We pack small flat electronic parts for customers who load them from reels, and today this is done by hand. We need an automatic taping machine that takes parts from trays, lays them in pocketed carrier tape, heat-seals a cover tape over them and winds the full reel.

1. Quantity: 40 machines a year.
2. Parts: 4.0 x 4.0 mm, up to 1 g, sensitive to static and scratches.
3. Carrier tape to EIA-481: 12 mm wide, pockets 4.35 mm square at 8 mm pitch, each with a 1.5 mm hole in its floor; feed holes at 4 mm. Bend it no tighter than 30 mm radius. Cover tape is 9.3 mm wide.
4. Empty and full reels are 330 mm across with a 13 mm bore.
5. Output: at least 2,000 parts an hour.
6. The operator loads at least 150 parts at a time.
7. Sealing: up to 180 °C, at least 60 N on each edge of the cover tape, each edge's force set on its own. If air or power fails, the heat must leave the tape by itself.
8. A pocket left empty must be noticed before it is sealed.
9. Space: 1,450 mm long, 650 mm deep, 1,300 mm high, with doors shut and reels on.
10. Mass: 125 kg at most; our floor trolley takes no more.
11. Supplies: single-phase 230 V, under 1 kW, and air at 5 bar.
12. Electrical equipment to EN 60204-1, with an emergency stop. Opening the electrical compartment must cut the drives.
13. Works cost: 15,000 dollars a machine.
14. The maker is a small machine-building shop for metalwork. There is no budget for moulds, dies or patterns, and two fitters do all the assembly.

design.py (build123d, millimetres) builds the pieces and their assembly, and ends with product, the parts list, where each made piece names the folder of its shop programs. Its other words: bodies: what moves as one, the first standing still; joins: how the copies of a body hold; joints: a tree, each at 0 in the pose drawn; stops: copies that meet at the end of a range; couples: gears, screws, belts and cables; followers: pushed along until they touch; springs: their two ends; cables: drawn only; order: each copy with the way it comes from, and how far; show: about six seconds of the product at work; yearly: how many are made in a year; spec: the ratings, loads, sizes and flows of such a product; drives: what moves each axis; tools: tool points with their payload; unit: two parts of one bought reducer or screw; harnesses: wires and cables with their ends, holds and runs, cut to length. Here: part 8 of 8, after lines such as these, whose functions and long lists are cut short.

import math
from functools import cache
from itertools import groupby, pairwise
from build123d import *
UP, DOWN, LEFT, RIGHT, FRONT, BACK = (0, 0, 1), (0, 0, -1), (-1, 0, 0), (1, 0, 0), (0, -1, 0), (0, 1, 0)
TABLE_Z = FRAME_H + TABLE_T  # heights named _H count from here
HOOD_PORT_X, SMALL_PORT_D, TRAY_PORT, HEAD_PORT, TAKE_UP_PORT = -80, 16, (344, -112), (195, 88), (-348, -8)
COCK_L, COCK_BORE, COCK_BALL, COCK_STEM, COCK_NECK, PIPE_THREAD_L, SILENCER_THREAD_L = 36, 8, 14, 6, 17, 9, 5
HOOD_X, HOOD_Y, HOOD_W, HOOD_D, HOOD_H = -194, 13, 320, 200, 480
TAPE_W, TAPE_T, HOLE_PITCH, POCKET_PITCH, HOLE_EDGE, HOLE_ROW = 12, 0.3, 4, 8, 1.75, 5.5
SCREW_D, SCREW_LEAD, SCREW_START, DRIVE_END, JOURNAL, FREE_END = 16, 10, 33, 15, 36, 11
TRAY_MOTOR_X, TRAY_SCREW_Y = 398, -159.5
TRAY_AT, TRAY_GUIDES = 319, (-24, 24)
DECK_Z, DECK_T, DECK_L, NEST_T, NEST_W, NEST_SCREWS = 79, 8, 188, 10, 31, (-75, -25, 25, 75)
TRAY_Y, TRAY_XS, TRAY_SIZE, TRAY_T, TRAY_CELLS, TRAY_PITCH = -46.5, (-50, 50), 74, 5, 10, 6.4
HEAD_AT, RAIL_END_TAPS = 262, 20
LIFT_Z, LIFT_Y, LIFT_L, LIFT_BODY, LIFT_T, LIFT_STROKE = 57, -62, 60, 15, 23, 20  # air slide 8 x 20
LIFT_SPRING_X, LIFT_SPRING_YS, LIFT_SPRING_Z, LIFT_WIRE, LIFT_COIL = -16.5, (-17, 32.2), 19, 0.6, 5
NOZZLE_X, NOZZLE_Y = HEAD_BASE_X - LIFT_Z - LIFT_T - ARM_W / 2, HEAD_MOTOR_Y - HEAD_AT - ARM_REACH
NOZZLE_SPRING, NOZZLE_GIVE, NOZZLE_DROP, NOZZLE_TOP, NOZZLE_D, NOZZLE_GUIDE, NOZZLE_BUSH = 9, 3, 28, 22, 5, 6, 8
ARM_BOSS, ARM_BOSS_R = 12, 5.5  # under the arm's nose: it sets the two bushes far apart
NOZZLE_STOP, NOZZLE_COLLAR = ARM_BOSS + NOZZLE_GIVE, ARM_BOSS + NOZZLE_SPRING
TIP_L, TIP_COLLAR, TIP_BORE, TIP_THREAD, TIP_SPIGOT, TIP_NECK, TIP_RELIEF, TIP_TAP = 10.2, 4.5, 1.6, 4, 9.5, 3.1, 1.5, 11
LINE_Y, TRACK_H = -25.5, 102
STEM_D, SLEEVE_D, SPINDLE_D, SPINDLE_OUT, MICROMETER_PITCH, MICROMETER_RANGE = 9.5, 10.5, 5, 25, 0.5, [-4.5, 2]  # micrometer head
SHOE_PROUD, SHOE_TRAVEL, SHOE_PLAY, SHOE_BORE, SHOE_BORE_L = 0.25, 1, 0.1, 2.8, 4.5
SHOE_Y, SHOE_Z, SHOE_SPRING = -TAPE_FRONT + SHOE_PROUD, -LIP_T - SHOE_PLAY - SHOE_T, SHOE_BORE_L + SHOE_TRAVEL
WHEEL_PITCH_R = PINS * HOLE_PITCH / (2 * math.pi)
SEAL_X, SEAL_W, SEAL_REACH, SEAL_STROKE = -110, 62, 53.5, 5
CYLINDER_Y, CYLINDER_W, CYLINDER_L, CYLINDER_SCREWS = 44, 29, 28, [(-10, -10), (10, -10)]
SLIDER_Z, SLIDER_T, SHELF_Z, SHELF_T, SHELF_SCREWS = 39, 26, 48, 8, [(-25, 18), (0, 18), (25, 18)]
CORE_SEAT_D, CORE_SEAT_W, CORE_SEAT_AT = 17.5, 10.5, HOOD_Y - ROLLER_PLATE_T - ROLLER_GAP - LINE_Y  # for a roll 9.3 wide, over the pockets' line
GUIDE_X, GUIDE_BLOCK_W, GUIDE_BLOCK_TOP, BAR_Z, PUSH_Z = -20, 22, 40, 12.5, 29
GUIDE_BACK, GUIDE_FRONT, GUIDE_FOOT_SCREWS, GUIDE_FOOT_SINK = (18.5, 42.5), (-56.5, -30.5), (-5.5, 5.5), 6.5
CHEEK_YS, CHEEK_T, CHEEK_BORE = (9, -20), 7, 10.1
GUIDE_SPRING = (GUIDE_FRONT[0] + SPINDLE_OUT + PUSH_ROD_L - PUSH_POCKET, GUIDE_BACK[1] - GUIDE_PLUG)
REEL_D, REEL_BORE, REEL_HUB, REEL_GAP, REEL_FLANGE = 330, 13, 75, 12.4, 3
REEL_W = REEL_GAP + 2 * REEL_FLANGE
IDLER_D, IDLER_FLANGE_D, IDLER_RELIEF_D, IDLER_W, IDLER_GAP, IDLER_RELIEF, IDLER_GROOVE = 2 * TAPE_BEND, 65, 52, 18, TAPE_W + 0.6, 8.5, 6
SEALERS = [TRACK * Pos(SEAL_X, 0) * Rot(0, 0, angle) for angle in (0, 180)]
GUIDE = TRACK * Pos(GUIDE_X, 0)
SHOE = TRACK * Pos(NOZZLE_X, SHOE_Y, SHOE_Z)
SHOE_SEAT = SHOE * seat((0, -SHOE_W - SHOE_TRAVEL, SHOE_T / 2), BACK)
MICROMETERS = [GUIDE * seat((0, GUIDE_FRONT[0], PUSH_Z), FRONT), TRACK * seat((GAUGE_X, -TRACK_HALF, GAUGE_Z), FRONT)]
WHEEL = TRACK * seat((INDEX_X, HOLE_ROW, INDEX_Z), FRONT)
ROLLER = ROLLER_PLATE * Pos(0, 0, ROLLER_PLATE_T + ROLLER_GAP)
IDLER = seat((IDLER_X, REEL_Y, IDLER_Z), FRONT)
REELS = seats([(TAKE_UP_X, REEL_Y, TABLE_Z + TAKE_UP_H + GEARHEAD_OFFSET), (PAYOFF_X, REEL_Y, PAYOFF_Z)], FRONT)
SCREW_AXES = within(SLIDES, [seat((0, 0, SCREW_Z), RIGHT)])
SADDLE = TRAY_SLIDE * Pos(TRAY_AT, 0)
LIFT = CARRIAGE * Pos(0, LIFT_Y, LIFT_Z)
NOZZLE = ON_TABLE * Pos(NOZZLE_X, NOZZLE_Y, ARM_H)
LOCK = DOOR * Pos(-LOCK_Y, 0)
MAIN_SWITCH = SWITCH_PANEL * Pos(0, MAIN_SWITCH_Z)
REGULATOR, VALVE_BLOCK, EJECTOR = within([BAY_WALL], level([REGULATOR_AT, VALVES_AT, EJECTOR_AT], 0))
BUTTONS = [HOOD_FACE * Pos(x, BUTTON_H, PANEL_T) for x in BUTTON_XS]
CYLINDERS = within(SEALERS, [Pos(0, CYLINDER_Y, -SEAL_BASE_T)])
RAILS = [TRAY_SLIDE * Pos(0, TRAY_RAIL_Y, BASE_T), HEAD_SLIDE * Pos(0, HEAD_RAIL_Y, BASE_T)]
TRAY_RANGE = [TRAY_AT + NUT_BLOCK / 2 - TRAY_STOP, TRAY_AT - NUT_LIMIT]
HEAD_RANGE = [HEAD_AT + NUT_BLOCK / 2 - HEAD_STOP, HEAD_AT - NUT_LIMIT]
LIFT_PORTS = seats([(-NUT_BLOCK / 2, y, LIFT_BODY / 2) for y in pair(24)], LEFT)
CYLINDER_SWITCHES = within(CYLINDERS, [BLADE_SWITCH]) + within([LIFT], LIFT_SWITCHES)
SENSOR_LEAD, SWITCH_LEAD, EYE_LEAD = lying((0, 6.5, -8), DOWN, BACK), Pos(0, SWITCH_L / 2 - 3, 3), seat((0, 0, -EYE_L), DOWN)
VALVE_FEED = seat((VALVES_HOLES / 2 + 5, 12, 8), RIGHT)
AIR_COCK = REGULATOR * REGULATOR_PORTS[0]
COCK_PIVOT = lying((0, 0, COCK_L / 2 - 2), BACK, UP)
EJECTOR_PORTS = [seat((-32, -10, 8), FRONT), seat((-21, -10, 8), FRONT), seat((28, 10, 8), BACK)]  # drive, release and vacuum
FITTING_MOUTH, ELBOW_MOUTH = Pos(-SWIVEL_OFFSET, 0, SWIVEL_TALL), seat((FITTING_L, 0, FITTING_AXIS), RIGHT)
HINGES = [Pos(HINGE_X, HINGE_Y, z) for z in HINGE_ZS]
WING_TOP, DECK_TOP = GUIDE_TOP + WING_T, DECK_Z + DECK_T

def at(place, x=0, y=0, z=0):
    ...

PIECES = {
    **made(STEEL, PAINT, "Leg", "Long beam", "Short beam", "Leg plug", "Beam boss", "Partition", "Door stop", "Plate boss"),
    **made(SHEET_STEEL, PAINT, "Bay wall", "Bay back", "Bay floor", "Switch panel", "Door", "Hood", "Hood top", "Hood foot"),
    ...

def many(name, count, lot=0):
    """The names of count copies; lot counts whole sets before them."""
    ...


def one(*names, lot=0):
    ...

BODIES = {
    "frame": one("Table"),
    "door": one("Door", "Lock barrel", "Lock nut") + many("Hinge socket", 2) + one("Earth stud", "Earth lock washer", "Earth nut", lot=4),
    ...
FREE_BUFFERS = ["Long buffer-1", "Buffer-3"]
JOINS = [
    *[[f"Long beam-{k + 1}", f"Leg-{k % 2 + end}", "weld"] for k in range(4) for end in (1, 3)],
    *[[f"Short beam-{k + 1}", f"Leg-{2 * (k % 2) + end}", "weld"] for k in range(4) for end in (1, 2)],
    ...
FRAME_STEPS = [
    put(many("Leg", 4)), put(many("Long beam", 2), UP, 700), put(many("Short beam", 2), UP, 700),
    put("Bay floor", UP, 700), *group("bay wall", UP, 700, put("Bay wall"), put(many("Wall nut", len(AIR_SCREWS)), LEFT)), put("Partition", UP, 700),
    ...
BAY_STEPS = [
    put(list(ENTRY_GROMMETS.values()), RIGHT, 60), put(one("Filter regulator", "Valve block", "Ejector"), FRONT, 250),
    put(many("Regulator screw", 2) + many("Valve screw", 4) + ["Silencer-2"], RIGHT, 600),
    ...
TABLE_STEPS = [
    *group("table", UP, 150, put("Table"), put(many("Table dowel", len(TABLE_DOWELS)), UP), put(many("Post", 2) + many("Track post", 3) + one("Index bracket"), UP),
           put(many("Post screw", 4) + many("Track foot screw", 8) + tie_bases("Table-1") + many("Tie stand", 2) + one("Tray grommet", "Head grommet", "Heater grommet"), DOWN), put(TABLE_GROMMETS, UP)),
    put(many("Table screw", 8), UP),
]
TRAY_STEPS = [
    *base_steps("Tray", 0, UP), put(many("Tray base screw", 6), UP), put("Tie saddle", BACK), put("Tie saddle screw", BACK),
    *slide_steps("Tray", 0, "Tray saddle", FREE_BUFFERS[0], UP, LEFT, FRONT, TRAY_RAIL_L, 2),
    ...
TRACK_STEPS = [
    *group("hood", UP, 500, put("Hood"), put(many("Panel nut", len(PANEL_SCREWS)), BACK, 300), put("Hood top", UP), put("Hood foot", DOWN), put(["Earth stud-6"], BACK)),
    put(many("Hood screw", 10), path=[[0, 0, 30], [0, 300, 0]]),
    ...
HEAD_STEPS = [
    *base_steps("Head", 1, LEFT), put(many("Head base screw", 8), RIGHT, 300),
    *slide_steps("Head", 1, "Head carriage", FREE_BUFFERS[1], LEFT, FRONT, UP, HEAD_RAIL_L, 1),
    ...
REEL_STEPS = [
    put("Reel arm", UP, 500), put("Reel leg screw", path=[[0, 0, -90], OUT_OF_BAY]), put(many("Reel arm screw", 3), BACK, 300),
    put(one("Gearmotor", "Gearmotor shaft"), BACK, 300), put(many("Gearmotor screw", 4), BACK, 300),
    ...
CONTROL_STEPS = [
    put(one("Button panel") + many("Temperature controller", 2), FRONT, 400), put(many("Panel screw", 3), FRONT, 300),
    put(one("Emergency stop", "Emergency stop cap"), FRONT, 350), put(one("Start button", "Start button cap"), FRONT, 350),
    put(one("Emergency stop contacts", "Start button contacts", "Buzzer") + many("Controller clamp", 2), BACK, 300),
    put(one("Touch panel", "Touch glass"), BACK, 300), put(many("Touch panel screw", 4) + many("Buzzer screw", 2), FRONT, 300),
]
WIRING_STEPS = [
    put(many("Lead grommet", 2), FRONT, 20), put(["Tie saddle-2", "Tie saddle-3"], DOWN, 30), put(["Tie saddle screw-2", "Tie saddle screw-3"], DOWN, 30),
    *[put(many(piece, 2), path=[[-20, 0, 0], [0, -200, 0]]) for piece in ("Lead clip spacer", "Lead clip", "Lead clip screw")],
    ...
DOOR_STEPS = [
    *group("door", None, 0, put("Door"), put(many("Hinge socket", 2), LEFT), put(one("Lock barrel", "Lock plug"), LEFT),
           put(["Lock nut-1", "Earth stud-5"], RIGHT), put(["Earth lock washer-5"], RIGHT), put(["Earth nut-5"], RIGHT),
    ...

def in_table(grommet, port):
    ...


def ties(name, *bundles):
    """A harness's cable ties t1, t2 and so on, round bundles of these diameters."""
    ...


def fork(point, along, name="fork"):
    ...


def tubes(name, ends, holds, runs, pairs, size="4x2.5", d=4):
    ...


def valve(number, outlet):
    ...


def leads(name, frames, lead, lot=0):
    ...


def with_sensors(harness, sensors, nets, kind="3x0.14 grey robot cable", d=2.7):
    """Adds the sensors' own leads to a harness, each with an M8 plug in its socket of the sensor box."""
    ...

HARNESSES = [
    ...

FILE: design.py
    with_sensors(tubes("Head air", {"valve1": valve(3, 1), "valve2": valve(3, 2), "ejector": ("Ejector-1", EJECTOR * EJECTOR_PORTS[2]),
                                    "nozzle": ("Nozzle stem-1", NOZZLE * Pos(0, 0, NOZZLE_TOP)),
                                    **{f"lift{k + 1}": (f"Air fitting-{k + 1}", LIFT * port * FITTING_MOUTH) for k, port in enumerate(LIFT_PORTS)}},
                       {**fork((-60, -62, 565), (0.2, 0.85, 0.5)), **fork((105, 40, 636), (0.8, 0.55, 0.2), "join"), **ties("head air", 8.3, 9.5, 5.4, 6.7),
                        **in_table("Tube grommet-2", HEAD_PORT)},
                       [["valve1", 150, "fork", 125, "t1", 115, "join", 38, "t2", 80, "table", 320, "t4", 120, "nozzle"], ["fork", 135, "valve2"], ["fork", 105, "ejector"],
                        ["table", 245, "lift1"], ["table", 270, "lift2"], ["join", 65, "t3", 120, "box1"], ["t3", 105, "box2"], ["t4", 69, "sensor1"], ["t4", 80, "sensor2"]],
                       [("valve1", "lift1"), ("valve2", "lift2"), ("ejector", "nozzle")]),
                 leads("Cylinder switch", CYLINDER_SWITCHES[2:], SWITCH_LEAD, 1), "LIFTED LOWERED"),
]


# ---------------------------------------------------------------- Motion

def joint(name, kind, on, place, axis, travel=None, moves=None, **more):
    return {"name": name, "type": kind, "on": on, "moves": moves or name, "at": at(place), "axis": list(axis), **({"range": travel} if travel else {}), **more}


def stops(name, ends, *pairs):
    return [{"joint": name, "at": end, "between": pairs[k % len(pairs)]} for k, end in enumerate(ends)]


def cycle(count, tray_x, column, row):
    """Picks one part from a tray, lays it in the tape while the blades seal, and feeds one pocket."""
    corner = TRAY_PITCH * (TRAY_CELLS - 1) / 2
    tray = NOZZLE_X - (TRAY_MOTOR_X - TRAY_AT - tray_x + corner) + column * TRAY_PITCH
    head = TRAY_SCREW_Y - TRAY_Y - corner - NOZZLE_Y + row * TRAY_PITCH
    radii = {"index": WHEEL_PITCH_R, "take-up": REEL_HUB / 2, "payoff": REEL_HUB / 2, "idler": IDLER_D / 2, "roller": CORE_SEAT_D / 2}
    turned = {name: round(math.degrees(count * POCKET_PITCH / r), 1) for name, r in radii.items()}
    return [{"move": {"tray": round(tray, 1), "head": round(head, 1)}, "seconds": 0.8},
            {"move": {"lift": -LIFT_STROKE}, "seconds": 0.25},
            {"move": {"lift": 0}, "seconds": 0.25},
            {"move": {"head": LINE_Y - NOZZLE_Y}, "seconds": 0.7},
            {"move": {"lift": -LIFT_STROKE, "back blade": -SEAL_STROKE, "front blade": -SEAL_STROKE}, "seconds": 0.3},
            {"move": {"lift": 0, "back blade": 0, "front blade": 0}, "seconds": 0.3},
            {"move": turned, "seconds": 0.4}]


THIMBLE_RANGE = [360 * travel / MICROMETER_PITCH for travel in MICROMETER_RANGE]
CHEEK_RANGE = [GUIDE_FRONT[1] + CHEEK_T / 2 - CHEEK_YS[1], CHEEK_YS[0] - CHEEK_T - CHEEK_YS[1]]
SCREW_DRIVE = {"rated": 362, "peak": 1075, "speed": 500, "brake": False}  # 0.64 and 1.9 N m at 3000 a minute, lead 10, 90%
BLADE_DRIVE = {"rated": 86, "peak": 100, "speed": 100, "brake": False}  # bore 16, rod 6, 5 bar

product = {
    "name": "Automatic component taping machine",
    "yearly": 40,
    "pieces": PIECES,
    "bodies": BODIES,
    "joins": JOINS,

    "joints": [
        joint("tray", "slide", "frame", RAILS[0] * Pos(TRAY_AT, 0), RIGHT, TRAY_RANGE),
        joint("tray screw", "hinge", "frame", SCREW_AXES[0], LEFT),
        joint("head", "slide", "frame", RAILS[1] * Pos(HEAD_AT, 0), BACK, HEAD_RANGE),
        joint("head screw", "hinge", "frame", SCREW_AXES[1], FRONT),
        joint("lift", "slide", "head", LIFT, UP, [-LIFT_STROKE, 0]),
        joint("nozzle", "slide", "lift", NOZZLE, UP, [0, NOZZLE_GIVE]),
        joint("index", "hinge", "frame", WHEEL, FRONT, moves="pin wheel"),
        joint("back blade", "slide", "frame", CYLINDERS[0], UP, [-SEAL_STROKE, 0]),
        joint("front blade", "slide", "frame", CYLINDERS[1], UP, [-SEAL_STROKE, 0]),
        joint("take-up", "hinge", "frame", REELS[0], FRONT),
        joint("payoff", "hinge", "frame", REELS[1], FRONT, holds_by=one("Brake felt", "Brake ring")),
        joint("idler", "hinge", "frame", IDLER, FRONT),
        joint("roller", "hinge", "frame", ROLLER, FRONT, holds_by=one("Drag felt", "Cover tape roller")),
        joint("edge shoe", "slide", "frame", SHOE, FRONT, [0, SHOE_TRAVEL]),
        joint("guide thimble", "screw", "frame", MICROMETERS[0], BACK, THIMBLE_RANGE, pitch=MICROMETER_PITCH),
        joint("guide", "slide", "frame", MICROMETERS[0], BACK, MICROMETER_RANGE),
        joint("cheek", "slide", "guide", MICROMETERS[0], BACK, CHEEK_RANGE, holds_by=["Cheek set screw-2", "Push rod-1"]),
        # This thimble gauges the track's width at the pin wheel: the eased front rail is pushed by hand up to it there, and up to a gauge block at the entry
        joint("track thimble", "screw", "frame", MICROMETERS[1], BACK, [THIMBLE_RANGE[0], 0], pitch=MICROMETER_PITCH),
        joint("door", "hinge", "frame", HINGES[0], DOWN, [0, 180], after={"latch": 90}, holds_by="hand", lifts_off=True),
        joint("latch", "hinge", "door", LOCK, LEFT, [0, 90], holds_by=one("Lock barrel", "Lock plug")),
        joint("main switch", "hinge", "frame", MAIN_SWITCH, FRONT, [0, 90], holds_by=one("Main switch", "Main switch knob")),
        joint("air cock", "hinge", "frame", AIR_COCK * COCK_PIVOT, RIGHT, [0, 90], holds_by=one("Air cock", "Air cock handle")),
        joint("emergency stop", "slide", "frame", BUTTONS[0], BACK, [0, 3], holds_by=one("Emergency stop", "Emergency stop cap")),
        joint("start button", "slide", "frame", BUTTONS[1], BACK, [0, 2], holds_by=one("Start button", "Start button cap")),
    ],
    "stops": [
        *stops("tray", TRAY_RANGE, ["Tray saddle-1", FREE_BUFFERS[0]], ["Tray ball nut-1", "Buffer-1"]),
        *stops("head", HEAD_RANGE, ["Head carriage-1", FREE_BUFFERS[1]], ["Head ball nut-1", "Buffer-2"]),
        *stops("lift", [-LIFT_STROKE, 0], one("Air slide table", "Air slide")),
        *stops("nozzle", [0, NOZZLE_GIVE], ["Nozzle clip-1", "Nozzle bush-2"], one("Nozzle stem", "Nozzle bush")),
        *stops("edge shoe", [0, SHOE_TRAVEL], one("Edge shoe", "Front entry rail")),
        *stops("back blade", [-SEAL_STROKE, 0], one("Seal piston", "Seal cylinder")),
        *stops("front blade", [-SEAL_STROKE, 0], one("Seal piston", "Seal cylinder", lot=1)),
        *stops("cheek", CHEEK_RANGE, ["Guide cheek-2", "Micrometer block-1"], many("Guide cheek", 2)),
        *stops("door", [0, 180], one("Door", "Door seal"), ["Door-1", "Leg-2"]),
        *stops("emergency stop", [3], one("Emergency stop cap", "Emergency stop")),
        *stops("start button", [2], one("Start button cap", "Start button")),
    ],
    "couples": [
        {"follows": "tray screw", "drive": "tray", "ratio": 360 / SCREW_LEAD, "between": one("Tray ball screw", "Tray ball nut"), "unit": True},
        {"follows": "head screw", "drive": "head", "ratio": 360 / SCREW_LEAD, "between": one("Head ball screw", "Head ball nut"), "unit": True},
    ],
    "followers": [{"joint": "guide", "between": one("Push rod", "Micrometer thimble"), "toward": -1}],
    "springs": [
        {"copy": "Lift spring-1", "from": ["head", at(LIFT, LIFT_SPRING_X, LIFT_SPRING_YS[1], LIFT_SPRING_Z)], "to": ["lift", at(LIFT, LIFT_SPRING_X, LIFT_SPRING_YS[0], LIFT_SPRING_Z)]},
        {"copy": "Nozzle spring-1", "from": ["lift", at(NOZZLE, z=-ARM_BOSS)], "to": ["nozzle", at(NOZZLE, z=-NOZZLE_COLLAR)]},
        {"copy": "Shoe spring-1", "from": ["frame", at(SHOE_SEAT)], "to": ["edge shoe", at(SHOE_SEAT, z=SHOE_SPRING)]},
        {"copy": "Blade spring-1", "from": ["frame", at(SEALERS[0], y=CYLINDER_Y)], "to": ["back blade", at(SEALERS[0], 0, CYLINDER_Y, SLIDER_Z)]},
        {"copy": "Blade spring-2", "from": ["frame", at(SEALERS[1], y=CYLINDER_Y)], "to": ["front blade", at(SEALERS[1], 0, CYLINDER_Y, SLIDER_Z)]},
        {"copy": "Guide spring-1", "from": ["frame", at(GUIDE, 0, GUIDE_SPRING[1], PUSH_Z)], "to": ["guide", at(GUIDE, 0, GUIDE_SPRING[0], PUSH_Z)]},
    ],
    "drives": [
        {"joint": "tray", "by": one("Slide motor", "Slide motor shaft"), **SCREW_DRIVE},
        {"joint": "head", "by": one("Slide motor", "Slide motor shaft", lot=1), **SCREW_DRIVE},
        {"joint": "lift", "by": one("Air slide", "Air slide table"), "rated": 38, "peak": 50, "speed": 300, "brake": False},  # two pistons of 8, 5 bar
        {"joint": "index", "by": one("Index motor", "Index motor shaft"), "rated": 0.32, "peak": 0.95, "speed": 1800, "brake": False},
        {"joint": "back blade", "by": one("Seal cylinder", "Seal piston"), **BLADE_DRIVE},
        {"joint": "front blade", "by": one("Seal cylinder", "Seal piston", lot=1), **BLADE_DRIVE},
        {"joint": "take-up", "by": one("Gearmotor", "Gearmotor shaft"), "rated": 0.58, "peak": 0.7, "speed": 415, "brake": False},
    ],
    "tools": [
        {"on": "Nozzle tip-1", "at": at(NOZZLE, z=-NOZZLE_DROP - TIP_L), "payload_kg": 0.005},
        {"on": "Tray nest-1", "at": at(SADDLE, 0, TRAY_Y, DECK_TOP + NEST_T), "payload_kg": 0.5},
        {"on": "Take-up arbor-1", "at": at(REELS[0], z=REEL_W / 2), "payload_kg": 1.5},
    ],
    "order": FRAME_STEPS + BAY_STEPS + TABLE_STEPS + TRAY_STEPS + TRACK_STEPS + HEAD_STEPS + REEL_STEPS + CONTROL_STEPS + WIRING_STEPS + DOOR_STEPS,
    "show": cycle(1, TRAY_XS[1], 2, 0) + cycle(2, TRAY_XS[0], 2, 0),
    # Supplies: 230 V 4 A from the mains inlet through main switch and breaker (harnesses Inlet, Main switch); 24 V 5 A from the power supply,
    # which the circuit protector parts into three circuits of 2 A, for the plate with valves and door switch, the hood, and the sensors (Plate controls);
    # air at 5 bar through the cock and the filter regulator (Air supply). The frame is earthed by Inlet earth, and from it the earth terminals, the plate,
    # the door and the table; 0 V is earthed at one point (Control earth).
    # On 230 V at all times: power supply (Plate mains) and filter fan (Fan).
    # Behind the contactor, which the safety relay drops on emergency stop (Hood) or door switch (Door): both slide drives for the 200 W motors
    # (Tray motor, Head motor), index drive for the 100 W motor (Index motor), torque controller for the 6 W gearmotor (Take-up), both heater
    # relays, each for a thermal fuse and a 100 W heater in series (Heaters), and the 24 V of the valves' outputs (Plate controls).
    # As a second channel the safety relay itself opens each drive's safe torque off and the valves' 24 V. It is reset only by the start button, through the
    # contactor's mirror contact, so a welded contactor bars the reset; a second press starts the cycle (Plate controls).
    # PLC inputs: through the box (Sensor box) six slot sensors (Tray sensor 1 to 3, Head sensors), lift up and down (Head air), both blades
    # raised (Blade switches), part present and the index's home (Tape sensors); vacuum switch (Valves), start button and temperature alarms (Hood), safety relay
    # (Plate controls). Outputs: pulses to the drives, which send their alarms back (Tray, Head and Index pulses), torque controller (Plate controls),
    # five valves (Valves), buzzer (Hood). The slides move only with the lift up, and the tape only with both blades raised.
    # Each thermocouple (Heaters) goes to its temperature controller, which switches its heater relay; these and the touch panel run on 24 V (Hood).
    # Valves: lift (Head air), both blades, each pressed through its own regulator (Back and Front seal air, Blade air), ejector (Ejector air)
    # and its throttled puff (Release air); the vacuum goes to the nozzle (Head air).
    "cables": [],
    "harnesses": HARNESSES,
    "spec": {
        "size": [1307.5, 577.5, TABLE_Z + HOOD_H],
        "grams": 105000,
        "volts": 230, "watts": 850, "bar": 5,
        "flows": [{"of": "air", "bar": 5, "in": at(AIR_COCK, z=COCK_L + 22), "out": at(VALVE_BLOCK * VALVE_FEED, z=-20),
                   "open": {"air cock": 0}, "shut": {"air cock": 90}, "bore": 3.5},
                  {"of": "vacuum", "bar": -0.8, "in": at(NOZZLE, z=1 - NOZZLE_DROP - TIP_L), "out": at(EJECTOR * EJECTOR_PORTS[2], z=-5), "bore": 1}],
        "hot": {"Heater-1": 200, "Heater-2": 200},
        "mates": [["Back entry rail-1", "tape track 12"], ["Take-up arbor-1", "reel arbor"], ["Payoff spindle-1", "reel arbor"]],
    },
}
